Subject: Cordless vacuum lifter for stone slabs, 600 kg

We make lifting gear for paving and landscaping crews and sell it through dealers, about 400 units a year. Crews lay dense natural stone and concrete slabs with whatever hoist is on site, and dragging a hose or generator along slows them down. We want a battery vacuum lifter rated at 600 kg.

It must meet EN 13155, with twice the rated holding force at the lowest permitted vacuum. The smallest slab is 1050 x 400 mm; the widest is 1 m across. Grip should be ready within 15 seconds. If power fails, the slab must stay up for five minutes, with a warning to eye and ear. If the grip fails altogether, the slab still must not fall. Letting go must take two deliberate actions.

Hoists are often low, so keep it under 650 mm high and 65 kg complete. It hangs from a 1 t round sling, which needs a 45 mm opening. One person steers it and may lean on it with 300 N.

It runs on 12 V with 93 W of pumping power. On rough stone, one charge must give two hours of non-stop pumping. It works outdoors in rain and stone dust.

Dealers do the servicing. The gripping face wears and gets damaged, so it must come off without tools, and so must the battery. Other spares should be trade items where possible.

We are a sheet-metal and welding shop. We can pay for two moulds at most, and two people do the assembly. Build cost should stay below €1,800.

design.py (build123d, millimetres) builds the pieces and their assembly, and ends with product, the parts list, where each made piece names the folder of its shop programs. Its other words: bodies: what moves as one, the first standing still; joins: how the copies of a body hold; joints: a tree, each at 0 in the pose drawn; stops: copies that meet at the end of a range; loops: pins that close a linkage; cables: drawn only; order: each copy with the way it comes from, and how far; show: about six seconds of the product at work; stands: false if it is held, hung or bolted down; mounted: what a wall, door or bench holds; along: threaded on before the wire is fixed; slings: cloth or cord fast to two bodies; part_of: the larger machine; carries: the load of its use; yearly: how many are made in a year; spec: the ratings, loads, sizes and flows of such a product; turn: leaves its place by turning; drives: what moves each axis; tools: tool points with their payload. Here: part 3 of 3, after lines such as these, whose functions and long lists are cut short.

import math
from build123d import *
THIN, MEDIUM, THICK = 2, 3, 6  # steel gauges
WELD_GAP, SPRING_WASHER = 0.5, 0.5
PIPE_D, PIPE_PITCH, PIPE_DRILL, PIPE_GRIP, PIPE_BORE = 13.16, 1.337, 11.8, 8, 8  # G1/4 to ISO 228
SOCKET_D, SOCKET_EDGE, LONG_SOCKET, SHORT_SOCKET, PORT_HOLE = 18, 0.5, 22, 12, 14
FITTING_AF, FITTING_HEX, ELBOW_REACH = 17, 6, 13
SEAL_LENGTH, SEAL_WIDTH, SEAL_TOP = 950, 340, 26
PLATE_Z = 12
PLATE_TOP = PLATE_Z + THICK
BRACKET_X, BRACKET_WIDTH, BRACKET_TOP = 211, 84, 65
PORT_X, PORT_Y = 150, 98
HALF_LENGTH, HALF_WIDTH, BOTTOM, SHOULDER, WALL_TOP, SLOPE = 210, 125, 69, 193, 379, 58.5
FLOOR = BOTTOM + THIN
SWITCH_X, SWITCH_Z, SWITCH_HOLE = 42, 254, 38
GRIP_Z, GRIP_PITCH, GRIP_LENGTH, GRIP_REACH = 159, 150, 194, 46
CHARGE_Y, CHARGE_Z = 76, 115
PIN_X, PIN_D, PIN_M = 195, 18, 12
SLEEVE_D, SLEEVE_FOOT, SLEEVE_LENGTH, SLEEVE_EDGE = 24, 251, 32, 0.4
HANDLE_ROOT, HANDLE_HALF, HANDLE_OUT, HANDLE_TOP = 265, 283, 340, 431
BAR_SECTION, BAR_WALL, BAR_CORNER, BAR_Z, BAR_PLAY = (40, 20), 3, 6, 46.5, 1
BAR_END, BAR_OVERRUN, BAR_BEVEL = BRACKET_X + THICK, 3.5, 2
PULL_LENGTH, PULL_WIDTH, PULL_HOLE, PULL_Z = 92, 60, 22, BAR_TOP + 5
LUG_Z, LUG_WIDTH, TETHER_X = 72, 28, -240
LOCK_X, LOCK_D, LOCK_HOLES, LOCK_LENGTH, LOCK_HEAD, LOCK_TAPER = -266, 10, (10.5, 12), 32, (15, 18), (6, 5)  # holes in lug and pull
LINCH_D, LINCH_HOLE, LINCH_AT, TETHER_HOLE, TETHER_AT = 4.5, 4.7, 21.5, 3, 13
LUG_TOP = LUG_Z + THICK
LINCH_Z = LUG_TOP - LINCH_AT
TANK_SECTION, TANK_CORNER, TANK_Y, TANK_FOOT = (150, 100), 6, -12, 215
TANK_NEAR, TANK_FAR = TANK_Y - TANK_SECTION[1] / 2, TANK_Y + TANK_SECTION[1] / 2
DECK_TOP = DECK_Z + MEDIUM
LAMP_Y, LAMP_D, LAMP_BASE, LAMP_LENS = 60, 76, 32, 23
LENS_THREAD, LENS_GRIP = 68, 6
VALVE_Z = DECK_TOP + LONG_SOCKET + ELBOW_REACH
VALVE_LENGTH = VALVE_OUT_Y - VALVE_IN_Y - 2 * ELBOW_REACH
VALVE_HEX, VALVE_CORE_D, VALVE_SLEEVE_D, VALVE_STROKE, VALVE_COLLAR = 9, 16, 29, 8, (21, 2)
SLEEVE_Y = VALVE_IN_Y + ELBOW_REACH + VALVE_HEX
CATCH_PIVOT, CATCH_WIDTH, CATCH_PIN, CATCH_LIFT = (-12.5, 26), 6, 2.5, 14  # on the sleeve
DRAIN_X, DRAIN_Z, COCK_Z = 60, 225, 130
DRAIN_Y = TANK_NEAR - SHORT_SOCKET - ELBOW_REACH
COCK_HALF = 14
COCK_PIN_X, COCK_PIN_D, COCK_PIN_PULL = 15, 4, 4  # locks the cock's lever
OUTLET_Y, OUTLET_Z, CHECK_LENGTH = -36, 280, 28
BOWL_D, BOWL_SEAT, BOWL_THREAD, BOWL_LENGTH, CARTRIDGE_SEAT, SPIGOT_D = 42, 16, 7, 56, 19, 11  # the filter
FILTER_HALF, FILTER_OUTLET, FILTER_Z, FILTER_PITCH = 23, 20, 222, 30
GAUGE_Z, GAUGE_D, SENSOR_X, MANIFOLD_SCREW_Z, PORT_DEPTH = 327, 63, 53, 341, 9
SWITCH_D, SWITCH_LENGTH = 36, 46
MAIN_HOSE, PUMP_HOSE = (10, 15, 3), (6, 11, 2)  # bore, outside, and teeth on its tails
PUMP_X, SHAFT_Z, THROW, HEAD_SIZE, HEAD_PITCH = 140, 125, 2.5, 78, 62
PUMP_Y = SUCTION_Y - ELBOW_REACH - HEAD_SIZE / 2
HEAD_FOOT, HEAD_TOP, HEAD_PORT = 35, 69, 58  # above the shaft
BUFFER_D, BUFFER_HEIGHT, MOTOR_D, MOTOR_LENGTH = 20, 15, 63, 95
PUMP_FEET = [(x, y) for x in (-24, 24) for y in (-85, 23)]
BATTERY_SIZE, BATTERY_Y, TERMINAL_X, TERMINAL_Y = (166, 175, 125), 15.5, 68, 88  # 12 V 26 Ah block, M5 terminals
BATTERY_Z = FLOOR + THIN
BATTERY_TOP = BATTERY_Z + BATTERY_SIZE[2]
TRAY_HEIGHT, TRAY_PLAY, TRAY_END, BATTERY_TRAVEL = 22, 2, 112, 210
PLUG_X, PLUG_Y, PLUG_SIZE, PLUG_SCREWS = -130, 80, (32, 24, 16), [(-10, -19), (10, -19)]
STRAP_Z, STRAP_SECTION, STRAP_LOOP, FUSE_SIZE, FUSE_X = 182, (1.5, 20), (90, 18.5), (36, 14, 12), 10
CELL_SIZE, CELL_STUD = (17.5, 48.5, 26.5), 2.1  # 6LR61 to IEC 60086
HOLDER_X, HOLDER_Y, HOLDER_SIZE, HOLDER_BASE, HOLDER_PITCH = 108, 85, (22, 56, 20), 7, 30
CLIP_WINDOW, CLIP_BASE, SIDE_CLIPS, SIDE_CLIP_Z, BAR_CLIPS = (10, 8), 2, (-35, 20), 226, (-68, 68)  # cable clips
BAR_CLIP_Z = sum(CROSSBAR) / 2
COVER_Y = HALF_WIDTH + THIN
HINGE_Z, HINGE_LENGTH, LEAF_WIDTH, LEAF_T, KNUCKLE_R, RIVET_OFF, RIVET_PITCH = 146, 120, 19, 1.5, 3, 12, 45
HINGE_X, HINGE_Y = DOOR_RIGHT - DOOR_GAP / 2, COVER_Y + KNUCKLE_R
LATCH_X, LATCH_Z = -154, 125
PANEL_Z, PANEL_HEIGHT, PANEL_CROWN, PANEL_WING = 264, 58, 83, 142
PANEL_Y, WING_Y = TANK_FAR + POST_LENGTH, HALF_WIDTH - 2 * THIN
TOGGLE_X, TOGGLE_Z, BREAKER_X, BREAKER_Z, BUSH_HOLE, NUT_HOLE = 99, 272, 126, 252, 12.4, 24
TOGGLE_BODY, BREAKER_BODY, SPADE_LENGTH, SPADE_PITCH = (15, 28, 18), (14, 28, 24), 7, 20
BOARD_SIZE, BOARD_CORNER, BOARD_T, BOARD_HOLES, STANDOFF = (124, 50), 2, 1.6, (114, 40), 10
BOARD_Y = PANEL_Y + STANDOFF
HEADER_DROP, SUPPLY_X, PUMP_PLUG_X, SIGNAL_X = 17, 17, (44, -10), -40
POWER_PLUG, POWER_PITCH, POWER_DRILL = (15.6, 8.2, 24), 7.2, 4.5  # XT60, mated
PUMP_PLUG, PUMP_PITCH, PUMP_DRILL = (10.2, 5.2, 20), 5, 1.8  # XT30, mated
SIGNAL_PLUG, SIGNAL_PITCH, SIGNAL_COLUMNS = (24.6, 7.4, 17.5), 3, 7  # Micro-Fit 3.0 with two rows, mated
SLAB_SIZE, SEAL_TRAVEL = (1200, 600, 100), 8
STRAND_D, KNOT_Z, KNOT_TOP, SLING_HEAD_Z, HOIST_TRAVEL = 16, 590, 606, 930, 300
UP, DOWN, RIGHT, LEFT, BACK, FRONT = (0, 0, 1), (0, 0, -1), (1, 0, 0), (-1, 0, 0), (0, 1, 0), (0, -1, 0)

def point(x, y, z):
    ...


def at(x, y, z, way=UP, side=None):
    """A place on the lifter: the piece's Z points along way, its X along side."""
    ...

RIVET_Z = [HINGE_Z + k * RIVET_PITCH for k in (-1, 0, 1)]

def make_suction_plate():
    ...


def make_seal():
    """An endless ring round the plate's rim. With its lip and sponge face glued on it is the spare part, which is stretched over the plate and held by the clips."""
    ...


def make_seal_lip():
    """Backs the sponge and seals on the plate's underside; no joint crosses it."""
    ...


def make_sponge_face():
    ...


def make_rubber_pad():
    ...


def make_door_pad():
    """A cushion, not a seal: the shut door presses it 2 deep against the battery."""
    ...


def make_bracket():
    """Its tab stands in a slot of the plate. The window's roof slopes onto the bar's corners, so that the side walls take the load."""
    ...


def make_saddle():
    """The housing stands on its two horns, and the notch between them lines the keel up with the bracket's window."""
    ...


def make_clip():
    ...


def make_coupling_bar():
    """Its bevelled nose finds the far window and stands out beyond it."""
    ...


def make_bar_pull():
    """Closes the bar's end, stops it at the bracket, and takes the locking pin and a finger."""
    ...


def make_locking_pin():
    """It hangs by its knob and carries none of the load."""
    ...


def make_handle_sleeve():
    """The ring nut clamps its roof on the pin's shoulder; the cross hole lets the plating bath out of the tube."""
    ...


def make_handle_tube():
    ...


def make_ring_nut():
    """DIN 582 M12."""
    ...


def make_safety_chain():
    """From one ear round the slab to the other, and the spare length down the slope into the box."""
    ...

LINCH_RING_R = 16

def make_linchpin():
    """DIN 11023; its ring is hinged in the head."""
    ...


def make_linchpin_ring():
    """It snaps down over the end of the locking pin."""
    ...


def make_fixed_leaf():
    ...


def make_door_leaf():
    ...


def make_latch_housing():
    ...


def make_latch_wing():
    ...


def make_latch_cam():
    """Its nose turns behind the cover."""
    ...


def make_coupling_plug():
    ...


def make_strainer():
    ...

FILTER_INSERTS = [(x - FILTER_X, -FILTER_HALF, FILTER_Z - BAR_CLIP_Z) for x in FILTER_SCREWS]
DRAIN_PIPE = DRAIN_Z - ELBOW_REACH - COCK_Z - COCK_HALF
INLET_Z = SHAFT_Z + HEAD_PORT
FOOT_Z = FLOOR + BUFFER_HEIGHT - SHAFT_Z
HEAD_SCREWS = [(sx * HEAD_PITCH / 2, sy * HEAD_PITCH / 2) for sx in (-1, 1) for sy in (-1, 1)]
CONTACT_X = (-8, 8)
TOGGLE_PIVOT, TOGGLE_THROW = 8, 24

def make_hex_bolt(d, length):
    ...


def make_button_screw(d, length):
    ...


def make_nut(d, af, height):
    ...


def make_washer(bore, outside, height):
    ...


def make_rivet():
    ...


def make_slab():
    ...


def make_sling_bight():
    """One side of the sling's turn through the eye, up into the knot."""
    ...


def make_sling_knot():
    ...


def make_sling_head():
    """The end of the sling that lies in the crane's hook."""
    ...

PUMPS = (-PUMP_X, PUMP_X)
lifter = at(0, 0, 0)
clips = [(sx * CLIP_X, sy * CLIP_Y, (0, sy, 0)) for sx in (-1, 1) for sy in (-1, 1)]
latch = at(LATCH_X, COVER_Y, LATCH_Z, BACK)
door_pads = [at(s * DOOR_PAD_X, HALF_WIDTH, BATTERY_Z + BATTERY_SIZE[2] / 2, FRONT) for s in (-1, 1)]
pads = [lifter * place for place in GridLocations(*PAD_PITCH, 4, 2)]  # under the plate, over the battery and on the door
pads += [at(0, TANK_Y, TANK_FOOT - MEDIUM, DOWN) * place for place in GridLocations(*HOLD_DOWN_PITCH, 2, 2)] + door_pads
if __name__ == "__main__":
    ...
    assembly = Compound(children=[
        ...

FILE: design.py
        at(HINGE_X, HINGE_Y, HINGE_Z) * make_fixed_leaf(),  # Fixed leaf-1
        at(HINGE_X, HINGE_Y, HINGE_Z) * make_door_leaf(),  # Door leaf-1
        *[at(HINGE_X + s * RIVET_OFF, COVER_Y + LEAF_T, z, BACK) * make_rivet() for s in (1, -1) for z in RIVET_Z],  # Rivet
        *[place * Pos(0, 0, PLATE_Z) * make_door_pad() for place in door_pads],  # Door pad
        latch * make_latch_housing(),  # Latch housing-1
        latch * make_latch_wing(),  # Latch wing-1
        latch * make_latch_cam(),  # Latch cam-1
        latch * Pos(0, 0, -15.1) * Rot(180, 0, 0) * make_button_screw(4, 8),  # Cam screw-1
        at(0, 0, PLATE_Z) * make_suction_plate(),  # Suction plate-1
        lifter * make_seal(),  # Seal-1
        lifter * make_seal_lip(),  # Seal lip-1
        lifter * make_sponge_face(),  # Sponge face-1
        *[place * make_rubber_pad() for place in pads],  # Rubber pad
        *[at(s * BRACKET_X, 0, PLATE_TOP, (s, 0, 0), (0, s, 0)) * make_bracket() for s in (1, -1)],  # Bracket
        *[at(x, 0, PLATE_TOP, RIGHT) * make_saddle() for x in (BRACKET_X - THICK, -BRACKET_X)],  # Saddle
        *[at(x, y, PLATE_TOP) * make_nut(10, 17, 8) for x, y, out in clips],  # Clip nut
        *[at(x, y, SEAL_TOP, side=out) * make_clip() for x, y, out in clips],  # Clip
        *[at(x, y, SEAL_TOP + MEDIUM) * make_washer(10.5, 20, 2) for x, y, out in clips],  # Clip washer
        *[at(x, y, SEAL_TOP + MEDIUM + 2) * make_hex_bolt(10, 12) for x, y, out in clips],  # Clip bolt
        at(PORT_X, PORT_Y, PLATE_Z, DOWN) * make_strainer(),  # Strainer-1
        at(PORT_X, PORT_Y, PLATE_TOP + LONG_SOCKET) * make_coupling_plug(),  # Coupling plug-1
        at(0, 0, BAR_Z) * make_coupling_bar(),  # Coupling bar-1
        at(-BAR_END - MEDIUM, 0, PULL_Z) * make_bar_pull(),  # Bar pull-1
        at(LOCK_X, 0, LUG_TOP) * make_locking_pin(),  # Locking pin-1
        at(LOCK_X, 0, LINCH_Z, BACK, UP) * make_linchpin(),  # Linchpin-1
        at(LOCK_X, 0, LINCH_Z, BACK, UP) * make_linchpin_ring(),  # Linchpin ring-1
        at(0, 0, SLEEVE_FOOT) * make_handle_tube(),  # Handle tube-1
        *[at(s * PIN_X, 0, SLEEVE_FOOT) * make_handle_sleeve() for s in (1, -1)],  # Handle sleeve
        *[at(s * PIN_X, 0, SLEEVE_FOOT + SLEEVE_LENGTH) * make_washer(13, 24, SPRING_WASHER) for s in (1, -1)],  # Handle washer
        *[at(s * PIN_X, 0, SLEEVE_FOOT + SLEEVE_LENGTH + SPRING_WASHER, side=BACK) * make_ring_nut() for s in (1, -1)],  # Ring nut
        lifter * make_safety_chain(),  # Safety chain-1
        lifter * make_slab(),  # Slab-1
        *[at(0, 0, 0, side=side) * make_sling_bight() for side in (RIGHT, LEFT)],  # Sling bight
        at(0, 0, KNOT_Z) * make_sling_knot(),  # Sling knot-1
        at(0, 0, SLING_HEAD_Z) * make_sling_head(),  # Sling head-1
    ])


def each(name, count):
    return [f"{name}-{k}" for k in range(1, count + 1)]


def made(name, material, finish="zinc steel", **more):
    return {name: {"folder": name.lower().replace(" ", "_"), "material": material, "finish": finish, **more}}

def bought(name, what, material, finish, grams=None, threads=(), **more):
    return {name: {"bought": what, "material": material, "finish": finish, **({"grams": grams} if grams else {}), **({"threads": list(threads)} if threads else {}), **more}}


def thread(male, start, way, length, d=PIPE_D, pitch=PIPE_PITCH):
    return {"male": male, "d": d, "pitch": pitch, "from": list(start), "to": list(Vector(start) + Vector(way) * length)}


def put(*copies, way=UP, travel=30):
    return {"put": list(copies), "from": way, "travel": travel}


def lead(copies, *moves):
    return {"put": copies if isinstance(copies, list) else [copies], "path": moves}


def group(name, *steps):
    return {"group": name, "steps": list(steps)}


def listed(steps):
    return [copy for step in steps for copy in (listed(step["steps"]) if "group" in step else step["put"]) if copy[0] != "@"]


S235, S355, ORIGIN = "mild steel S235", "structural steel S355", (0, 0, 0)
MALE = thread(True, ORIGIN, DOWN, PIPE_GRIP)
PUMP = "diaphragm vacuum pump with motor 12 V 46 W, 28 l/min"
VALVE, COCK, GAUGE = "hand slide valve 3/2 G1/4 with sprung safety catch and NBR O-rings", "mini ball valve G1/4 with sprung lock pin on its lever", "vacuum gauge 63, 0 to -1 bar, G1/4"
LAMP, TOGGLE, LATCH = "LED flashing lamp 12 V 3 W IP65", "toggle switch 12 V 30 A IP67", "quarter-turn latch M16 with wing knob"
CONNECTOR, CHARGER, HINGE = "two-pole battery connector 45 A", "two-pole charging socket 12 V 10 A with cap", "butt hinge 120 x 38"
SLING, LINCHPIN = "round sling 1 t", "linchpin DIN 11023 4.5 with spring ring"
FILTER = "angle vacuum filter G1/4 with paper cartridge, water-stop membrane and screw-off bowl"

pieces = {
    **made("Shell", S235), **made("End frame", S355), **made("Box frame", S355), **made("Cover frame", S235), **made("Top plate", S235), **made("Apex plate", S355),
    **made("Chain box", S235), **made("Chain pocket", S235), **made("Handle pin", S355), **made("Pin backing", S355), **made("Keel", S355), **made("Battery tray", S235), **made("Reservoir", S235),
    **made("Reservoir bottom", S235), **made("Short socket", S235), **made("Long socket", S235), **made("Mounting pad", S235), **made("Deck", S235),
    **made("Gasket", "foam", "black rubber"), **made("Manifold", "aluminium 6061-T6", "aluminium"), **made("Cover", S235), **made("Door", S235),
    **made("Control board", "FR4", "green"), **made("Board hood", "ABS V0", "dark grey plastic"), **made("Suction plate", S355),
    **made("Seal", "rubber EPDM", "black rubber"), **made("Seal lip", "rubber EPDM", "black rubber"), **made("Sponge face", "foam", "#d4553a rubber"), **made("Rubber pad", "rubber EPDM", "black rubber"),
    **made("Door pad", "foam", "#d4553a rubber"), **made("Control panel", S235), **made("Panel post", S235),
    **made("Bracket", S355), **made("Saddle", S355), **made("Clip", S235), **made("Coupling bar", S355), **made("Bar pull", S235),
    **made("Lock lug", S355), **made("Locking pin", "steel C45"), **made("Handle tube", S355), **made("Handle sleeve", S355),
    **bought("Eye ring", "weld-on round ring 10 x 50", S355, "zinc steel"),
    **bought("Clip nut", "bare hexagon nut DIN 934 M10, for welding", S235, "zinc steel", threads=[thread(False, ORIGIN, UP, 8, 10, 1.5)]),
    **bought("Safety chain", "lifting chain EN 818-2 grade 8, 6 x 18, 3 m, working load 1120 kg, breaking 45 kN", "steel", "zinc steel"),
    **bought("Ring nut", "ring nut DIN 582 M12", "steel", "zinc steel", threads=[thread(False, ORIGIN, UP, 12, 12, 1.75)]),
    **bought("Grip", "bridge handle 194, M8 at 150", "PA6-GF30", "black plastic", 150, [thread(False, (s * GRIP_PITCH / 2, 0, 0), UP, 15, 8, 1.25) for s in (-1, 1)]),
    **bought("Linchpin", LINCHPIN, "steel", "zinc steel"), **bought("Linchpin ring", LINCHPIN, "spring steel", "zinc steel", flexible=True),
    **bought("Fixed leaf", HINGE, "steel", "zinc steel"), **bought("Door leaf", HINGE, "steel", "zinc steel"),
    **bought("Latch housing", LATCH, "zinc", "chrome", threads=[thread(True, ORIGIN, DOWN, 12, 16, 1.5)]),
    **bought("Latch wing", LATCH, "PA6-GF30", "black plastic", threads=[thread(False, (0, 0, -15.1), UP, 10, 4, 0.7)]),
    **bought("Latch cam", LATCH, "steel", "zinc steel"),
    **bought("Elbow", "swivel elbow G1/4 male", "brass", "nickel", threads=[thread(True, Vector(way) * ELBOW_REACH, way, PIPE_GRIP) for way in (DOWN, RIGHT)]),
    **bought("Feed elbow", "long swivel elbow G1/4 with 10 mm tail", "brass", "nickel", threads=[thread(True, ORIGIN, DOWN, PIPE_GRIP + MEDIUM)]),
    **bought("Feed socket", "socket G1/4 x 22 with hexagon", "brass", "nickel", threads=[thread(False, ORIGIN, UP, LONG_SOCKET)]),
    **bought("Hose elbow", "swivel elbow G1/4 with 10 mm tail", "brass", "nickel", threads=[MALE]),
    **bought("Pump elbow", "swivel elbow G1/4 with 6 mm tail", "brass", "nickel", threads=[MALE]),
    **bought("Tee", "tee G1/4 with two 6 mm tails", "brass", "nickel", threads=[MALE]),
    **bought("Hose tail", "hose tail G1/4 x 6", "brass", "brass", threads=[MALE]),
    **bought("Coupling plug", "quick coupling NW 7.2, G1/4 and 10 mm tail", "brass", "brass", threads=[MALE]),
    **bought("Coupler", "quick coupling NW 7.2, G1/4 and 10 mm tail", "brass", "brass"),
    **bought("Strainer", "suction strainer G1/4 with 0.1 mm gauze", "brass", "brass", threads=[thread(True, ORIGIN, DOWN, THICK + PIPE_GRIP)]),
    **bought("Check valve", "check valve G1/4", "brass", "nickel", threads=[thread(False, ORIGIN, UP, PORT_DEPTH), thread(False, (0, 0, CHECK_LENGTH), DOWN, PORT_DEPTH)]),
    **bought("Silencer", "sintered silencer G1/4", "sintered bronze", "bronze", threads=[MALE]),
    **bought("Filter head", FILTER, "PA6-GF30", "black plastic",
             threads=[thread(False, (FILTER_HALF, 0, 0), LEFT, PORT_DEPTH), thread(False, (0, FILTER_OUTLET, 0), FRONT, PORT_DEPTH), thread(False, (0, 0, BOWL_SEAT), UP, BOWL_THREAD, BOWL_D, 1.5),
                      *[thread(False, mouth, BACK, 8, 4, 0.7) for mouth in FILTER_INSERTS]]),
    **bought("Filter cartridge", FILTER, "paper", "#e6d9a8 plastic", 12), **bought("Filter bowl", FILTER, "PC", "clear", threads=[thread(True, ORIGIN, UP, BOWL_THREAD, BOWL_D, 1.5)]),
    **bought("Valve core", VALVE, "brass", "nickel", threads=[thread(False, ORIGIN, UP, PORT_DEPTH - 0.5), thread(False, (0, 0, VALVE_LENGTH), DOWN, PORT_DEPTH - 0.5)]),
    **bought("Valve sleeve", VALVE, "aluminium", "black paint"), **bought("Valve catch", VALVE, "aluminium", "black paint"),
    **bought("Drain pipe", f"extension nipple G1/4 x {DRAIN_PIPE}", "brass", "nickel", threads=[MALE, thread(False, (0, 0, DRAIN_PIPE), DOWN, PORT_DEPTH)]),
    **bought("Cock body", COCK, "brass", "nickel", threads=[thread(False, (0, 0, COCK_HALF), DOWN, PORT_DEPTH - 0.5)]),
    **bought("Cock lever", COCK, "PA6-GF30", "#c4202c plastic"),
    **bought("Cock pin", COCK, "stainless steel 304", "stainless steel"),
    **bought("Vacuum switch", "adjustable vacuum switch with changeover contact 12 V 2 A, G1/4", "PA6-GF30", "black plastic", 90, [MALE, thread(False, (0, 0, SWITCH_LENGTH), DOWN, 10, 5, 0.8)]),
    **bought("Gauge case", GAUGE, "stainless steel 304", "stainless steel", 130, [MALE]), **bought("Gauge dial", GAUGE, "aluminium", "white paint"),
    **bought("Gauge pointer", GAUGE, "aluminium", "black paint"), **bought("Gauge glass", GAUGE, "PC", "clear"),
    **bought("Valve hose", "spiral-wire vacuum hose 10 x 15", "rubber", "black rubber", tube=MAIN_HOSE[1]),
    **bought("Plate hose", "spiral-wire vacuum hose 10 x 15, long", "rubber", "black rubber", tube=MAIN_HOSE[1]),
    **bought("Filter hose", "spiral-wire vacuum hose 6 x 11, for the filter", "rubber", "black rubber", tube=PUMP_HOSE[1]),
    **bought("Pump hose", "spiral-wire vacuum hose 6 x 11", "rubber", "black rubber", tube=PUMP_HOSE[1]),
    **bought("Cross hose", "spiral-wire vacuum hose 6 x 11, long", "rubber", "black rubber", tube=PUMP_HOSE[1]),
    **bought("Large clamp", "one-ear hose clamp 15", "stainless steel 304", "stainless steel"),
    **bought("Small clamp", "one-ear hose clamp 11", "stainless steel 304", "stainless steel"),
    **bought("Pump crankcase", PUMP, "aluminium A380", "aluminium", 380, [thread(False, (x, y, FOOT_Z), UP, 6.5, 6, 1) for x, y in PUMP_FEET] + [thread(False, (x, y, HEAD_FOOT), DOWN, 9, 4, 0.7) for x, y in HEAD_SCREWS]),
    **bought("Pump motor", PUMP, "steel", "black paint", 900), **bought("Pump rotor", PUMP, "steel", "copper", 480),
    **bought("Pump rod", PUMP, "aluminium A380", "aluminium", threads=[thread(False, (0, 0, HEAD_FOOT), DOWN, 11, 5, 0.8)]),
    **bought("Rod bearing inner", PUMP, "steel", "steel"), **bought("Rod bearing outer", PUMP, "steel", "steel"),  # 6003-2RS
    **bought("Pump diaphragm", PUMP, "rubber EPDM", "black rubber"), **bought("Diaphragm plate", PUMP, "stainless steel 304", "stainless steel"),
    **bought("Pump head", PUMP, "aluminium A380", "aluminium", 330, [thread(False, (0, s * HEAD_SIZE / 2, HEAD_PORT), (0, -s, 0), PORT_DEPTH) for s in (-1, 1)]),
    **bought("Rubber mount", "rubber mount 20 x 15, M6 male and female", "rubber NR", "black rubber", 15, [thread(True, (0, 0, BUFFER_HEIGHT), UP, 6, 6, 1), thread(False, ORIGIN, UP, 7, 6, 1)]),
    **bought("Battery", "AGM lead battery 12 V 26 Ah", "ABS", "#1c1c1e plastic", 9100, [thread(False, (s * TERMINAL_X, TERMINAL_Y - BATTERY_Y, BATTERY_SIZE[2]), DOWN, 9, 5, 0.8) for s in (-1, 1)]),
    **bought("Cable lug", "ring lug M5 for 2.5 mm2", "copper", "tin"),
    **bought("Minus boot", "clip-on terminal boot M5, black", "rubber EPDM", "black rubber"), **bought("Plus boot", "clip-on terminal boot M5, red", "rubber EPDM", "#b02020 rubber"),
    **bought("Alarm cell", "alkaline battery 9 V 6LR61", "steel", "#1c1c1e paint", 46),
    **bought("Cell holder", "clip holder with contacts for a 9 V block", "PA6", "black plastic", 14, [thread(False, (0, s * HOLDER_PITCH / 2, 0), UP, HOLDER_BASE, 4, 0.7) for s in (-1, 1)]),
    **bought("Battery plug", CONNECTOR, "PC", "#b02020 plastic"), **bought("Battery socket", CONNECTOR, "PC", "#b02020 plastic", threads=[thread(False, (x, y, 0), UP, 8, 4, 0.7) for x, y in PLUG_SCREWS]),
    **bought("Battery fuse", "in-line holder with blade fuse 25 A", "PA6", "black plastic"), **bought("Battery strap", "webbing strap 20 with pull loop", "fabric", "black fabric"),
    **bought("Cable clip", "self-adhesive cable clip 10 x 8", "PA6", "white plastic"),
    **bought("Lamp base", LAMP, "ABS", "black plastic", 110, [thread(True, ORIGIN, DOWN, 13, 12, 1), thread(False, (0, 0, LAMP_BASE), DOWN, LENS_GRIP + 1, LENS_THREAD, 1.5)]),
    **bought("Lamp lens", LAMP, "PC", "#d8202c plastic", threads=[thread(True, ORIGIN, DOWN, LENS_GRIP, LENS_THREAD, 1.5)]),
    **bought("Charging socket", CHARGER, "PA6", "black plastic", threads=[thread(True, ORIGIN, DOWN, 18, 16, 1.5)]), **bought("Socket cap", CHARGER, "PA6", "black plastic"),
    **bought("Vent plug", "breather plug M16 x 1.5", "PA6", "black plastic", threads=[thread(True, ORIGIN, DOWN, 12, 16, 1.5)]),
    **bought("Toggle switch", TOGGLE, "PA6", "black plastic", 25, [thread(True, ORIGIN, UP, 11, 12, 1)]), **bought("Toggle lever", TOGGLE, "brass", "chrome"),
    **bought("Breaker", "thermal circuit breaker 5 A (resettable fuse)", "PA6", "black plastic", 20, [thread(True, ORIGIN, UP, 11, 12, 1)]),
    **bought("Charge LED", "LED 5 mm green 2 V 10 mA with light guide", "PC", "#30c040 plastic"),
    **bought("Sounder", "piezo sounder 3 to 24 V 10 mA, 95 dB", "ABS", "black plastic"),
    **bought("Power plug", "XT60 two-pole header and plug, 30 A, 60 A peak", "PA6", "yellow plastic"),
    **bought("Pump plug", "XT30 two-pole header and plug, 15 A, 30 A peak", "PA6", "yellow plastic"),
    **bought("Signal plug", "Micro-Fit 3.0 14-pole header and latched plug, 5 A", "PA6", "black plastic"),
    **bought("Slab", "concrete slab 1200 x 600 x 100", "concrete", "#8f918e paint", 165000, prop=True),
    **{name: bought(name, SLING, "fabric", "#6a3a9a fabric", prop=True)[name] for name in ("Sling bight", "Sling knot", "Sling head")},
    **{name: {"bought": size} for name, size in {
        "Deck screw": "ISO4017 M5x10", "Terminal screw": "ISO4017 M5x8", "Clip bolt": "ISO4017 M10x12", "Clip washer": "ISO7089 M10", "Manifold screw": "ISO4762 M5x30",
        "Head screw": "ISO4762 M4x40", "Grip screw": "ISO4762 M8x16", "Setting screw": "ISO7380 M5x8", "Cover screw": "ISO7380 M5x8", "Panel screw": "ISO7380 M5x8", "Filter screw": "ISO10642 M4x12",
        "Diaphragm screw": "ISO7380 M5x12 A2", "Socket screw": "ISO7380 M4x8", "Mount screw": "ISO7380 M6x8", "Board screw": "ISO7380 M3x6",
        "Cam screw": "ISO7380 M4x8", "Panel nut": "ISO4035 M12x1", "Lock nut": "ISO4035 M16x1.5", "Hood nut": "ISO10511 M4", "Lock washer": "DIN137 M4",
        "Terminal washer": "DIN137 M5", "Handle washer": "DIN137 M12", "Standoff": "STANDOFF M3x10", "Hood stud": "STUD M4x12", "Rivet": "RIVET 4x3.5"}.items()},
}

OUT = (0, 270, 0)  # through the open side of the housing
BOARD_PARTS = [*each("Charge LED", 4), "Sounder-1", "Power plug-1", *each("Pump plug", 2), "Signal plug-1"]
LOCK_TRAVEL = LOCK_LENGTH + 3


def pump_steps(k):  # the pump is bought whole; its parts are put together here as its maker does it
    four = lambda name: each(name, 4 * k)[-4:]
    return [group(f"pump {k}",
                  put(*[f"{name}-{k}" for name in ("Pump crankcase", "Pump motor", "Pump rotor", "Rod bearing inner", "Rod bearing outer", "Pump rod")]),
                  put(f"Pump diaphragm-{k}"), put(f"Diaphragm plate-{k}"), put(f"Diaphragm screw-{k}"), put(f"Pump head-{k}"), put(*four("Lock washer")), put(*four("Head screw"), travel=45),
                  put(f"Pump elbow-{k}", way=BACK), put(f"Silencer-{k}", way=FRONT), put(*four("Rubber mount"), way=DOWN)),
            put(f"@pump {k}", way=BACK, travel=270), put(*four("Mount screw"), way=DOWN)]


PLATE_PADS, HOLD_DOWN_PADS, DOOR_PADS = each("Rubber pad", 8), each("Rubber pad", 12)[8:], each("Rubber pad", 14)[12:]

# Cut edges are deburred before plating. Screws without a spring washer get medium thread locker, and pipe threads sealant.
order = [
    group("reservoir", put("Reservoir-1"), put("Reservoir bottom-1", way=DOWN), put(*each("Short socket", 2), way=FRONT), put("Short socket-3", way=LEFT),
          put("Mounting pad-1", *each("Panel post", 4), way=BACK), put("Top plate-1")),
    put("Shell-1"), put("Keel-1", way=DOWN), put("Battery tray-1", way=BACK, travel=220), put("@reservoir", travel=180), put("Cover frame-1", way=BACK),
    group("right end", put("Box frame-1"), put("Pin backing-1", "Chain pocket-1", way=LEFT, travel=70)), put("@right end", way=RIGHT, travel=220),
    group("left end", put("End frame-1"), put("Pin backing-2", way=RIGHT), put("Lock lug-1", way=LEFT)), put("@left end", way=LEFT, travel=220),
    group("apex", put("Apex plate-1"), put("Eye ring-1", way=RIGHT)), put("@apex", travel=60),
    put("Chain box-1", way=RIGHT, travel=110), put(*each("Handle pin", 2), travel=60),
    put("Grip-1", "Charging socket-1", way=RIGHT), put("Grip-2", "Vent plug-1", way=LEFT), put("Socket cap-1", way=RIGHT),
    lead(["Grip screw-1", "Grip screw-2", "Lock nut-1"], (-60, 0, 0), OUT), lead(["Grip screw-3", "Grip screw-4", "Lock nut-2"], (60, 0, 0), OUT),
    put("Gasket-1", way=FRONT, travel=260), group("deck", put("Deck-1"), put("Long socket-1")), put("@deck", way=FRONT, travel=260),
    put(*each("Deck screw", 12), travel=140),  # with thread locker, drawn down crosswise until the deck stands at the gasket's gap
    lead("Feed elbow-1", (0, 0, -80), (-100, 0, 0), OUT), lead("Feed socket-1", (0, 0, 12), (0, -60, 0)),
    group("valve", put("Valve core-1", "Valve sleeve-1", "Valve catch-1"), put("Elbow-1", way=FRONT), put("Elbow-2", way=BACK)), lead("@valve", (0, 0, 12), (0, -150, 0)),
    put("Lamp base-1", "Lamp lens-1") | {"path": [(0, 0, 15), (0, 130, 0)]}, lead("Panel nut-1", (0, 0, -30), OUT),
    lead("Elbow-3", (0, -10, 0), (0, 0, -45), OUT), lead("Drain pipe-1", (0, 0, -12), OUT), lead(["Cock body-1", "Cock lever-1", "Cock pin-1"], (0, 0, -10), OUT),
    put("Vacuum switch-1", way=FRONT, travel=70), put("Setting screw-1", way=FRONT), lead(HOLD_DOWN_PADS, (0, 0, -10), OUT),
    lead(each("Cable clip", 2), (-5, 0, 0), (0, 0, 20), OUT), lead(each("Cable clip", 4)[2:], (5, 0, 0), (0, 0, 20), OUT), lead(each("Cable clip", 6)[4:], (0, -5, 0), (0, 0, -20), OUT),
    lead("Elbow-4", (-10, 0, 0), OUT), put("Check valve-1", way=BACK, travel=170), put("Hose tail-1", way=BACK, travel=150),
    group("manifold", put("Manifold-1"), put("Hose elbow-1", way=LEFT), put("Hose elbow-2", way=RIGHT),
          put("Vacuum switch-2", "Vacuum switch-3", way=BACK), put("Setting screw-2", "Setting screw-3", way=BACK)),
    put("@manifold", way=BACK, travel=110), put(*each("Manifold screw", 2), way=BACK, travel=100),
    put("Gauge case-1", "Gauge dial-1", "Gauge pointer-1", "Gauge glass-1", way=BACK, travel=80),
    *pump_steps(1), *pump_steps(2),
    group("filter", put("Filter head-1"), put("Tee-1", way=FRONT), put("Pump elbow-3", way=RIGHT)),
    lead("@filter", (0, -1, 0), (30, 0, 0), (0, 0, 36), OUT), put(*each("Filter screw", 2), way=BACK),
    lead("Filter cartridge-1", (0, 0, -10), OUT), lead("Filter bowl-1", (0, 0, -56), OUT),
    lead(["Battery socket-1", "Cell holder-1"], (0, 0, 2), OUT), put(*each("Socket screw", 4), way=DOWN), put("Coupler-1", way=DOWN, travel=80),
    *[{"put": [f"{tube} hose-1"], "in_place": "threaded"} for tube in ("Valve", "Plate", "Filter", "Pump", "Cross")],
    {"put": each("Large clamp", 4) + each("Small clamp", 6), "in_place": "opened"},  # slid on with the hoses and then pinched
    group("panel", put("Control panel-1"), put(*each("Standoff", 5), *each("Hood stud", 2), way=FRONT),
          put("Toggle switch-1", "Toggle lever-1", way=FRONT), put("Toggle switch-2", "Toggle lever-2", way=FRONT), put(*each("Breaker", 2), way=FRONT), put(*each("Panel nut", 5)[1:], way=BACK)),
    put("@panel", way=BACK, travel=70), put(*each("Panel screw", 4), way=BACK, travel=70),
    group("board", put("Control board-1"), put(*BOARD_PARTS, way=BACK)), put("@board", way=BACK, travel=60), put(*each("Board screw", 5), way=BACK, travel=60),
    put("Board hood-1", way=BACK, travel=70), put(*each("Hood nut", 2), way=BACK, travel=60),  # the leads are plugged in first, in full view
    group("door", put("Door-1"), put("Latch housing-1", "Latch wing-1", way=BACK), put("Lock nut-3", way=FRONT), put("Latch cam-1", way=FRONT), put("Cam screw-1", way=FRONT),
          put(*DOOR_PADS, way=FRONT), put(*each("Door pad", 2), way=FRONT)),
    group("cover", put("Cover-1"), put("@door", way=FRONT), put("Fixed leaf-1", "Door leaf-1", way=BACK), put(*each("Rivet", 6), way=BACK)),
    group("battery", put("Battery-1"), {"put": ["Battery strap-1"], "in_place": "tied"}, put(*each("Cable lug", 2), "Battery fuse-1"), put(*each("Terminal washer", 2)),
          put(*each("Terminal screw", 2)), put("Minus boot-1", "Plus boot-1")),
    lead("Alarm cell-1", (0, 0, 30), OUT), put("@battery", way=BACK, travel=BATTERY_TRAVEL), put("Battery plug-1", way=BACK, travel=70),
    put("@cover", way=BACK, travel=50), put(*each("Cover screw", 8), way=BACK),
    group("plate", put("Suction plate-1"), put(*each("Bracket", 2), *each("Clip nut", 4), "Long socket-2"), put(*each("Saddle", 2), travel=60),
          group("seal", put("Seal-1"), put("Seal lip-1", way=DOWN), put("Sponge face-1", way=DOWN)), {"put": ["@seal"], "in_place": "opened"},
          put(*PLATE_PADS, "Strainer-1", way=DOWN), put(*each("Clip", 4)), put(*each("Clip washer", 4)), put(*each("Clip bolt", 4), "Coupling plug-1")),
    put("@plate", way=DOWN, travel=60),
    group("bar", put("Coupling bar-1"), put("Bar pull-1", way=LEFT)), put("@bar", way=LEFT, travel=450),
    put("Locking pin-1", travel=LOCK_TRAVEL), put("Linchpin-1", "Linchpin ring-1", way=BACK),
    group("handle", put("Handle tube-1"), put(*each("Handle sleeve", 2))), put("@handle", travel=60), put(*each("Handle washer", 2)), put(*each("Ring nut", 2)),
    put("Sling bight-1", way=RIGHT), put("Sling bight-2", way=LEFT), put("Sling knot-1"), put("Sling head-1"),
    put("Slab-1", way=DOWN), {"put": ["Safety chain-1"], "in_place": "wound"},  # passed under the lifted slab and dropped into the ears by hand
]

moving = {
    "sling": ["Sling knot-1"],
    "slab": ["Slab-1"],
    "valve sleeve": ["Valve sleeve-1"],
    "valve catch": ["Valve catch-1"],
    "cock lever": ["Cock lever-1"],
    "cock pin": ["Cock pin-1"],
    "pointer": ["Gauge pointer-1"],
    "main lever": ["Toggle lever-1"],
    "second lever": ["Toggle lever-2"],
    **{f"rotor {k}": [f"Pump rotor-{k}", f"Rod bearing inner-{k}"] for k in (1, 2)},
    **{f"rod {k}": [f"Pump rod-{k}", f"Rod bearing outer-{k}", f"Diaphragm plate-{k}", f"Diaphragm screw-{k}"] for k in (1, 2)},
    "door": ["Door-1", "Door leaf-1", *each("Rivet", 6)[3:], "Latch housing-1", "Lock nut-3", *DOOR_PADS, *each("Door pad", 2)],
    "latch": ["Latch wing-1", "Latch cam-1", "Cam screw-1"],
    "battery": ["Battery-1", "Battery strap-1", "Battery fuse-1", *each("Cable lug", 2), *each("Terminal washer", 2), *each("Terminal screw", 2), "Minus boot-1", "Plus boot-1",
                "Battery plug-1"],  # the plug hangs on the battery's leads and is pulled first; it slides out with it
    "bar": ["Coupling bar-1", "Bar pull-1"],
    "locking pin": ["Locking pin-1"],
    "linchpin": ["Linchpin-1"],
    "linchpin ring": ["Linchpin ring-1"],
}

WELDS = {  # MAG fillet welds; the reservoir's and those round the brackets' tabs are airtight
    "Reservoir-1": ["Reservoir bottom-1", *each("Short socket", 3), "Mounting pad-1", *each("Panel post", 4), "Top plate-1"],
    "Shell-1": ["Keel-1", "Battery tray-1", "Top plate-1", "Cover frame-1", "Box frame-1", "End frame-1"],
    "Cover frame-1": ["Top plate-1", "Box frame-1", "End frame-1"],
    "Box frame-1": ["Keel-1", "Apex plate-1", "Chain box-1", "Chain pocket-1", "Handle pin-1", "Pin backing-1"],
    "End frame-1": ["Keel-1", "Apex plate-1", "Handle pin-2", "Pin backing-2", "Lock lug-1"],
    "Apex plate-1": ["Eye ring-1"],
    "Deck-1": ["Long socket-1"],
    "Suction plate-1": [*each("Bracket", 2), *each("Saddle", 2), *each("Clip nut", 4), "Long socket-2"],
    **{f"Bracket-{k}": [f"Saddle-{k}"] for k in (1, 2)},
    "Coupling bar-1": ["Bar pull-1"],  # dressed flush, so that the pull seats on the bracket
    "Handle tube-1": each("Handle sleeve", 2),
}
HOSE_ENDS = [("Valve hose-1", "Feed elbow-1", "Large clamp-1"), ("Valve hose-1", "Hose elbow-1", "Large clamp-2"), ("Plate hose-1", "Hose elbow-2", "Large clamp-3"),
             ("Plate hose-1", "Coupler-1", "Large clamp-4"), ("Pump hose-1", "Tee-1", "Small clamp-1"), ("Cross hose-1", "Tee-1", "Small clamp-2"),
             ("Pump hose-1", "Pump elbow-1", "Small clamp-3"), ("Cross hose-1", "Pump elbow-2", "Small clamp-4"),
             ("Filter hose-1", "Pump elbow-3", "Small clamp-5"), ("Filter hose-1", "Hose tail-1", "Small clamp-6")]


def joint(name, kind, moves, where, axis, on="lifter", **more):
    return {"name": name, "type": kind, "on": on, "moves": moves, "at": point(*where), "axis": axis, **more}


def cord(d, finish, *stops):
    return {"d": d, "finish": finish, "through": [[body, point(*where), list(Vector(way).normalized())] for body, where, way in stops]}


def wire(d, finish, *corners, body="lifter"):
    """A lead in straight runs; each corner is rounded to a little over three diameters."""
    corners = [Vector(corner) for corner in corners]
    ways = [(b - a).normalized() for a, b in zip(corners, corners[1:])]
    stops = [(corners[0], ways[0])]
    for corner, before, after in zip(corners[1:], ways, ways[1:]):
        reach = 3.1 * d * math.tan(math.radians(before.get_angle(after)) / 2)
        stops += [(corner - before * reach, before), (corner + after * reach, after)]
    return cord(d, finish, *[(body, where, way) for where, way in [*stops, (corners[-1], ways[-1])]])


def from_plug(x, size, lane, rise=0):
    """Out of a plug on the board, and down through the hood's mouth into a lane (y, z) that runs along X."""
    return (-x, BOARD_Y + BOARD_T + size[2], PANEL_Z - HEADER_DROP + rise), (-x, lane[0], PANEL_Z - HEADER_DROP + rise), (-x, *lane)


def from_pin(pin, x):
    """From a pin of the signal plug along its own lane, as far as x."""
    row, column = divmod(pin - 1, SIGNAL_COLUMNS)
    lane = (103 + 2 * row, 232.5 - 1.8 * column)
    return *from_plug(SIGNAL_X + (column - 3) * SIGNAL_PITCH, SIGNAL_PLUG, lane, (0.5 - row) * SIGNAL_PITCH), (x, *lane)


def rise(pin, x, z):
    """On from that lane, straight up beside the hood."""
    corners = from_pin(pin, x)
    return *corners, (x, corners[-1][1], z)


def to_motor(s, off):
    """Over the cross hose, through the clips on the reservoir's side and down into a motor."""
    run, z = s * (SIDE_RUN + off), SIDE_CLIP_Z - 2.5
    return ((s * (90 + off), 76, 231.5), (s * (90 + off), 52, 231.5), (run, 34, z), (run, -55, z),
            (s * (PUMP_X + off), PUMP_Y - 112 + off, 195), (s * (PUMP_X + off), PUMP_Y - 112 + off, SHAFT_Z + MOTOR_D / 2))


def to_socket(x, y):
    """From the crossbar down behind the battery's own leads, to the socket's minus."""
    return (x, 82, 211.5), (x, 53, 211.5), (x, 53, 175 - y), (PLUG_X + CONTACT_X[0], y, 175 - y), (PLUG_X + CONTACT_X[0], y, PLUG_TOP)


def from_charger(off, lane):
    return (HALF_LENGTH - 18, CHARGE_Y + off, CHARGE_Z), (176, CHARGE_Y + off, CHARGE_Z), (176 + off, lane[0], 165), (150 + off, *lane)


RED, BLACK = "red plastic", "black plastic"
HEAVY, POWER, SIGNAL = 3.2, 2.8, 1.6  # over the insulation of 2.5, 1.5 and 0.33 mm2
SIDE_RUN, BAR_RUN = TANK_SECTION[0] / 2 + CLIP_BASE + CLIP_WINDOW[1] / 2, HALF_WIDTH - THICK - CLIP_BASE - CLIP_WINDOW[1] / 2  # through the clips
OUTER, INNER = ([(BAR_RUN + off, BAR_CLIP_Z + 3.3 * k) for k in (-1, 0, 1)] for off in (2, -2))  # lanes behind the crossbar, lowest first
PLUG_BACK, PLUG_TOP = PLUG_Y + PLUG_SIZE[1], FLOOR + PLUG_SIZE[2]
TOGGLE_Y, BREAKER_Y = (WING_Y - body[2] - SPADE_LENGTH / 2 for body in (TOGGLE_BODY, BREAKER_BODY))  # the middle of their spades
TOGGLE_LOW, TOGGLE_HIGH, BREAKER_LOW, BREAKER_HIGH = (z + s * SPADE_PITCH / 2 for z in (TOGGLE_Z, BREAKER_Z) for s in (-1, 1))
SENSOR_FOOT, LEAD_Z = GAUGE_Z - SWITCH_D / 2, BATTERY_TOP + 3

# Main rail: 12 V, 8.3 A running and 28.4 A with both pumps starting, from the battery through its 25 A fuse, 45 A connector and 30 A main switch to the XT60 plug (2.5 mm2).
# Charging socket: 5 A from the outside charger, to the battery's side of the main switch and to the connector's minus (2.5 mm2).
# Pumps: 3.9 A each and 14.2 A at start or stall, from the motor relays K1 and K2 (20 A DC) by an XT30 plug and a 5 A thermal breaker each (1.5 mm2).
#   A stalled pump trips only its own breaker. There are no brakes, encoders or fans.
# Pump switch on the reservoir: works both relay coils; the second toggle lies in K2's coil lead (0.33 mm2, behind fuse F1, 1 A).
# Warning switch on the manifold: under 500 mbar it feeds the flashing lamp, 0.25 A, and above that it tells the board so (0.33 mm2, behind fuse F2, 1 A).
# Alarm rail: 10 mA from the main rail or, if that fails, from the 9 V cell. The load switch on the manifold arms the sounder from 100 mbar on;
#   it then sounds unless the vacuum is good and both F1 and F2 are live, so also after a blown fuse, a flat battery or a knock on the main switch (0.33 mm2).
# The main switch is the stop: it cuts both pumps, and the check valve keeps the load.
cables = [
    wire(HEAVY, RED, (TERMINAL_X - 19, TERMINAL_Y, LEAD_Z), (FUSE_X + FUSE_SIZE[0] / 2, TERMINAL_Y, LEAD_Z), body="battery"),
    wire(HEAVY, RED, (FUSE_X - FUSE_SIZE[0] / 2, TERMINAL_Y, LEAD_Z), (-25, TERMINAL_Y, LEAD_Z), (-50, 99, LEAD_Z), (-97, 99, LEAD_Z), (-97, 99, 108),
         (PLUG_X + CONTACT_X[1], PLUG_BACK - 6, 108), (PLUG_X + CONTACT_X[1], PLUG_BACK - 6, PLUG_TOP), body="battery"),
    wire(HEAVY, BLACK, (-TERMINAL_X - 19, TERMINAL_Y, LEAD_Z), (-101, TERMINAL_Y, LEAD_Z), (-101, TERMINAL_Y, 118),
         (PLUG_X + CONTACT_X[0], PLUG_BACK - 6, 118), (PLUG_X + CONTACT_X[0], PLUG_BACK - 6, PLUG_TOP), body="battery"),
    wire(HEAVY, RED, (PLUG_X + CONTACT_X[1], 68, PLUG_TOP), (PLUG_X + CONTACT_X[1], 68, 102), (-96, 52, 102), (-96, 52, 205), (-110, 49, 228), (-110, 49, 250),
         (-110, 70, TOGGLE_HIGH), (-TOGGLE_X, 82, TOGGLE_HIGH), (-TOGGLE_X, TOGGLE_Y - SPADE_LENGTH / 2, TOGGLE_HIGH)),
    wire(HEAVY, RED, *from_plug(SUPPLY_X + POWER_PITCH / 2, POWER_PLUG, OUTER[1]), (-TOGGLE_X, *OUTER[1]), (-TOGGLE_X, TOGGLE_Y, 248), (-TOGGLE_X, TOGGLE_Y, TOGGLE_LOW - 0.4)),
    wire(HEAVY, BLACK, *from_plug(SUPPLY_X - POWER_PITCH / 2, POWER_PLUG, OUTER[0]), (-92, *OUTER[0]), (-92, 104, 211.5), *to_socket(-92, 62)[1:]),
    wire(HEAVY, RED, *from_charger(3.5, INNER[1]), (-88.5, *INNER[1]), (-88.5, TOGGLE_Y, 268), (3.15 - TOGGLE_X, TOGGLE_Y, TOGGLE_HIGH)),
    wire(HEAVY, BLACK, *from_charger(-3.5, INNER[0]), (-88.5, *INNER[0]), *to_socket(-88.5, 68)),
    *[core for s, x in zip((-1, 1), PUMP_PLUG_X) for core in (
        wire(POWER, RED, *from_plug(x - s * PUMP_PITCH / 2, PUMP_PLUG, OUTER[2]), (s * 106, *OUTER[2]), (s * 111, BREAKER_Y, BREAKER_HIGH), (s * (BREAKER_X - 3.15), BREAKER_Y, BREAKER_HIGH)),
        wire(POWER, RED, (s * (BREAKER_X - 3.15), BREAKER_Y, BREAKER_LOW), (s * 91.6, BREAKER_Y, BREAKER_LOW), *to_motor(s, 1.6)),
        wire(POWER, BLACK, *from_plug(x + s * PUMP_PITCH / 2, PUMP_PLUG, INNER[2]), (s * 88.4, *INNER[2]), *to_motor(s, -1.6)))],
    *[wire(SIGNAL, finish, *rise(pin, 70, 297), (45, y, 297), (-SENSOR_X, y, 297), (-SENSOR_X, y, SENSOR_FOOT)) for pin, finish, y in ((1, RED, 90), (8, BLACK, 94))],
    *[wire(SIGNAL, finish, *rise(pin, x, z), (SENSOR_X, y, z), (SENSOR_X, y, SENSOR_FOOT)) for pin, finish, x, y, z in ((2, RED, 72, 103, 299.5), (9, BLACK, 72, 107, 299.5), (3, BLACK, 74, 99, 302))],
    *[wire(SIGNAL, finish, *rise(pin, 76, 357), (0, LAMP_Y + off, 357), (0, LAMP_Y + off, DECK_TOP - 13)) for pin, finish, off in ((4, RED, -1.5), (11, BLACK, 1.5))],
    wire(SIGNAL, RED, *from_pin(5, TOGGLE_X), (TOGGLE_X, TOGGLE_Y, 248), (TOGGLE_X, TOGGLE_Y, TOGGLE_LOW - 0.4)),
    wire(SIGNAL, BLACK, *from_pin(12, 88.5), (88.5, TOGGLE_Y, 268), (TOGGLE_X - 3.15, TOGGLE_Y, TOGGLE_HIGH)),
    *[wire(SIGNAL, finish, *from_pin(pin, 95 + off), (95 + off, 76, 231.5), (95 + off, 50, 231.5), (SIDE_RUN + off, 34, SIDE_CLIP_Z + 2.5), (SIDE_RUN + off, -66, SIDE_CLIP_Z + 2.5),
           (SIDE_RUN + off, -104 - 2 * off, SWITCH_Z), (SWITCH_X + SWITCH_D / 2, -104 - 2 * off, SWITCH_Z)) for pin, finish, off in ((6, RED, -1), (13, BLACK, 1))],
    *[wire(SIGNAL, finish, *from_pin(pin, 92 + off), (92 + off, 76, 205), (92 + off, 54, 135), (HOLDER_X + 4 * off, HOLDER_Y - 26, 120),
           (HOLDER_X + 4 * off, HOLDER_Y - 26, FLOOR + HOLDER_BASE + CELL_SIZE[2])) for pin, finish, off in ((7, RED, -1), (14, BLACK, 1))],
    cord(1.5, BLACK, ("lifter", (HALF_LENGTH + 11, CHARGE_Y + 6, CHARGE_Z - 8), DOWN), ("lifter", (HALF_LENGTH + 6, CHARGE_Y + 2, CHARGE_Z - 17), (-1, -1, 0)),
         ("lifter", (HALF_LENGTH + 1, CHARGE_Y - 2, CHARGE_Z - 10), UP)),  # the cap's cord
    # Tethers for the locking pin and the linchpin
    cord(1.5, "steel", ("lifter", (TETHER_X, 0, LUG_TOP), UP), ("lifter", (TETHER_X - 2, 30, 108), BACK), ("lifter", (LOCK_X, 62, 96), DOWN), ("locking pin", (LOCK_X, LOCK_HEAD[0] / 2, LUG_TOP + TETHER_AT), FRONT)),
    cord(1.5, "steel", ("lifter", (TETHER_X, 1, LUG_TOP), UP), ("lifter", (TETHER_X - 2, 30, 92), BACK), ("lifter", (LOCK_X + 10, 85, 70), DOWN), ("linchpin", (LOCK_X, LINCH_RING_R + 5, LINCH_Z), FRONT)),
    *[cord(STRAND_D, "#6a3a9a fabric", ("crane", (x, y, SLING_HEAD_Z), DOWN), ("sling", (x, y, KNOT_TOP), DOWN)) for x, y in ((0, 0), (-5, -3), (5, 3))],
]

product = {
    "name": "Battery vacuum lifter 600 kg",
    "yearly": 400,
    "pieces": pieces,
    # The plate comes off once the bar and the coupler are out; it counts with the lifter
    "bodies": {"crane": ["Sling head-1"], "lifter": [copy for copy in listed(order) if copy not in ["Sling head-1", *sum(moving.values(), [])]], **moving},
    "joins": [
        *[[a, b, "weld"] for a, others in WELDS.items() for b in others],
        *[[tube, tail, "crimp"] for tube, tail, clamp in HOSE_ENDS], *[[clamp, tube, "crimp"] for tube, tail, clamp in HOSE_ENDS],
        *[[part, "Control panel-1", "press"] for part in each("Standoff", 5) + each("Hood stud", 2)],
        *[[part, "Control board-1", "solder"] for part in BOARD_PARTS],
        *[[f"Rod bearing {ring}-{k}", f"Pump {part}-{k}", "press"] for k in (1, 2) for ring, part in (("inner", "rotor"), ("outer", "rod"))],
        *[[pad, base, "glue"] for pads, base in ((PLATE_PADS, "Suction plate-1"), (HOLD_DOWN_PADS, "Reservoir bottom-1"), (DOOR_PADS, "Door-1")) for pad in pads],
        *[[pad, base, "glue"] for pad, base in zip(each("Door pad", 2), DOOR_PADS)],
        ["Seal lip-1", "Seal-1", "glue"], ["Sponge face-1", "Seal-1", "glue"], ["Sponge face-1", "Seal lip-1", "glue"],
        ["Minus boot-1", "Cable lug-1", "clamp"], ["Plus boot-1", "Cable lug-2", "clamp"], ["Alarm cell-1", "Cell holder-1", "clamp"],
        *[[clip, "Reservoir-1", "glue"] for clip in each("Cable clip", 4)], *[[clip, "Cover frame-1", "glue"] for clip in each("Cable clip", 6)[4:]],
        ["Gauge glass-1", "Gauge case-1", "crimp"],
        ["Battery strap-1", "Battery-1", "tie"],  # a flat buckle draws it tight
    ],

    "joints": [
        joint("hoist", "cord", "sling", (0, 0, SLING_HEAD_Z), DOWN, on="crane", range=[-HOIST_TRAVEL, 0], hosted=True),
        joint("eye", "ball", "lifter", (0, 0, KNOT_Z), UP, on="sling", range={"tilt": [-15, 15], "lean": [-15, 15], "turn": [-180, 180]}, holds_by="hand", after={"hoist": -HOIST_TRAVEL}),
        joint("seal", "slide", "slab", ORIGIN, UP, range=[-SEAL_TRAVEL, 0], holds_by="load"),  # only vacuum and friction hold the slab; the sponge follows it for 4 mm
        joint("valve", "slide", "valve sleeve", (0, SLEEVE_Y, VALVE_Z), BACK, range=[0, VALVE_STROKE], holds_by=["Valve sleeve-1", "Valve core-1"], after={"catch": CATCH_LIFT}),
        joint("catch", "hinge", "valve catch", (CATCH_PIVOT[0], SLEEVE_Y + CATCH_PIVOT[1], VALVE_Z), UP, on="valve sleeve", range=[0, CATCH_LIFT], holds_by=["Valve catch-1", "Valve sleeve-1"]),
        *[joint(f"pump {k}", "hinge", f"rotor {k}", (x, PUMP_Y, SHAFT_Z), BACK) for k, x in enumerate(PUMPS, 1)],
        *[joint(f"rod {k}", "hinge", f"rod {k}", (x, PUMP_Y, SHAFT_Z + THROW), BACK, on=f"rotor {k}") for k, x in enumerate(PUMPS, 1)],
        joint("gauge", "hinge", "pointer", (0, COVER_Y - 4, GAUGE_Z), BACK, range=[-189, 81], holds_by="load"),
        joint("drain", "hinge", "cock lever", (DRAIN_X, DRAIN_Y, COCK_Z), BACK, range=[0, 90], holds_by=["Cock lever-1", "Cock body-1"], after={"cock pin": COCK_PIN_PULL}),
        joint("cock pin", "slide", "cock pin", (DRAIN_X + COCK_PIN_X, DRAIN_Y, COCK_Z), FRONT, on="cock lever", range=[0, COCK_PIN_PULL], holds_by=["Cock pin-1", "Cock lever-1"]),
        *[joint(name, "hinge", lever, (s * TOGGLE_X, WING_Y + TOGGLE_PIVOT, TOGGLE_Z), LEFT, range=[0, TOGGLE_THROW], holds_by=[f"Toggle lever-{k}", f"Toggle switch-{k}"])
          for name, lever, s, k in (("main switch", "main lever", -1, 1), ("second pump", "second lever", 1, 2))],
        joint("door", "hinge", "door", (HINGE_X, HINGE_Y, HINGE_Z), DOWN, range=[0, 170], holds_by="hand", after={"latch": 90}),
        joint("latch", "hinge", "latch", (LATCH_X, COVER_Y, LATCH_Z), BACK, on="door", range=[0, 90], holds_by=["Latch wing-1", "Latch housing-1"]),
        joint("battery", "slide", "battery", (0, BATTERY_Y, BATTERY_Z), BACK, range=[0, BATTERY_TRAVEL], comes_out=True, after={"latch": 90, "door": 170}),
        joint("linchpin ring", "hinge", "linchpin ring", (LOCK_X, LINCH_RING_R, LINCH_Z), RIGHT, on="linchpin", range=[0, 90], holds_by=["Linchpin ring-1", "Linchpin-1"]),
        joint("linchpin", "slide", "linchpin", (LOCK_X, 0, LINCH_Z), BACK, range=[0, 25], comes_out=True, after={"linchpin ring": 90}),
        joint("locking pin", "slide", "locking pin", (LOCK_X, 0, LUG_TOP), UP, range=[0, LOCK_TRAVEL], comes_out=True, holds_by="hand", after={"linchpin ring": 90, "linchpin": 25}),
        joint("bar", "slide", "bar", (0, 0, BAR_Z), LEFT, range=[0, 2 * BAR_END + 10], comes_out=True, after={"linchpin ring": 90, "linchpin": 25, "locking pin": LOCK_TRAVEL}),
    ],
    "stops": [{"joint": "valve", "at": end, "between": ["Valve sleeve-1", "Valve core-1"]} for end in (0, VALVE_STROKE)]
    + [{"joint": "seal", "at": 0, "between": ["Slab-1", "Rubber pad-1"]}, {"joint": "door", "at": 0, "between": ["Door-1", "Cover frame-1"]},
       {"joint": "battery", "at": 0, "between": ["Battery-1", "Battery tray-1"]}, {"joint": "bar", "at": 0, "between": ["Bar pull-1", "Bracket-2"]},
       {"joint": "locking pin", "at": 0, "between": ["Locking pin-1", "Lock lug-1"]}]
    + [{"joint": "cock pin", "at": end, "between": ["Cock pin-1", "Cock lever-1"]} for end in (0, COCK_PIN_PULL)],
    "loops": [{"between": ["lifter", f"rod {k}"], "type": "slot", "at": point(x, PUMP_Y, SHAFT_Z + THROW + HEAD_FOOT), "axis": BACK, "along": UP} for k, x in enumerate(PUMPS, 1)],
    "slings": [[f"Pump diaphragm-{k}", "lifter", f"rod {k}"] for k in (1, 2)],
    "drives": [{"joint": f"pump {k}", "by": [f"Pump motor-{k}", f"Pump rotor-{k}"], "rated": 0.11, "peak": 0.4, "speed": 18000, "brake": False} for k in (1, 2)],
    "tools": [{"on": "Suction plate-1", "at": point(*ORIGIN), "payload_kg": 600}],
    "cables": cables,
    "order": order,
    "show": [
        {"move": {"catch": CATCH_LIFT}, "seconds": 0.2},
        {"move": {"valve": VALVE_STROKE, "seal": -SEAL_TRAVEL, "gauge": -189}, "seconds": 0.5},
        {"light": True, "seconds": 0.4},
        {"move": {"valve": 0}, "seconds": 0.3},
        {"move": {"catch": 0}, "seconds": 0.1},
        {"move": {"pump 1": 1440, "pump 2": 1440, "seal": 0, "gauge": 0}, "seconds": 1, "steady": True},
        {"move": {"hoist": -HOIST_TRAVEL}, "seconds": 1.3},
        {"move": {"eye.turn": 120, "eye.tilt": 6}, "seconds": 1.5},
        {"move": {"eye.turn": 180, "eye.tilt": 0, "eye.lean": -5}, "seconds": 0.9},
        {"move": {"eye.lean": 0, "hoist": 0}, "seconds": 1.3},
        {"move": {"catch": CATCH_LIFT}, "seconds": 0.2},
        {"move": {"valve": VALVE_STROKE, "seal": -SEAL_TRAVEL, "gauge": -189}, "seconds": 0.5},
    ],
    "stands": False,
    "mounted": ["Sling head-1"],
    "part_of": "crane",
    "carries": [{"on": ["Suction plate-1"], "newtons": 5900}],
    "spec": {
        "grams": 57000, "volts": 12, "watts": 93,
        "loads": [{"in": "Reservoir-1", "bar": 0.8},
                  {"on": "Handle tube-1", "newtons": 300, "way": DOWN, "at": point(0, HANDLE_OUT, HANDLE_TOP)},
                  {"on": "Grip-1", "newtons": 300, "way": UP, "at": point(HALF_LENGTH + GRIP_REACH - 9, 0, GRIP_Z)}],
        "flows": [
            {"of": "air", "bar": 0.8, "in": point(PORT_X, PORT_Y, PLATE_TOP), "out": point(0, TANK_Y - 30, GAUGE_Z), "open": {"valve": 0}, "shut": {"catch": CATCH_LIFT, "valve": VALVE_STROKE}, "bore": 4},
            *[{"of": "air", "bar": 0.8, "in": point(-TANK_SECTION[0] / 2, OUTLET_Y, OUTLET_Z), "out": point(x, PUMP_Y - HEAD_SIZE / 2, INLET_Z), "bore": 3.5} for x in PUMPS],
            {"of": "water", "bar": 0.1, "in": point(DRAIN_X, TANK_NEAR, DRAIN_Z), "out": point(DRAIN_X, DRAIN_Y, COCK_Z - 15), "open": {"cock pin": COCK_PIN_PULL, "drain": 90}, "shut": {"drain": 0}, "bore": 3.5},
        ],
    },
}
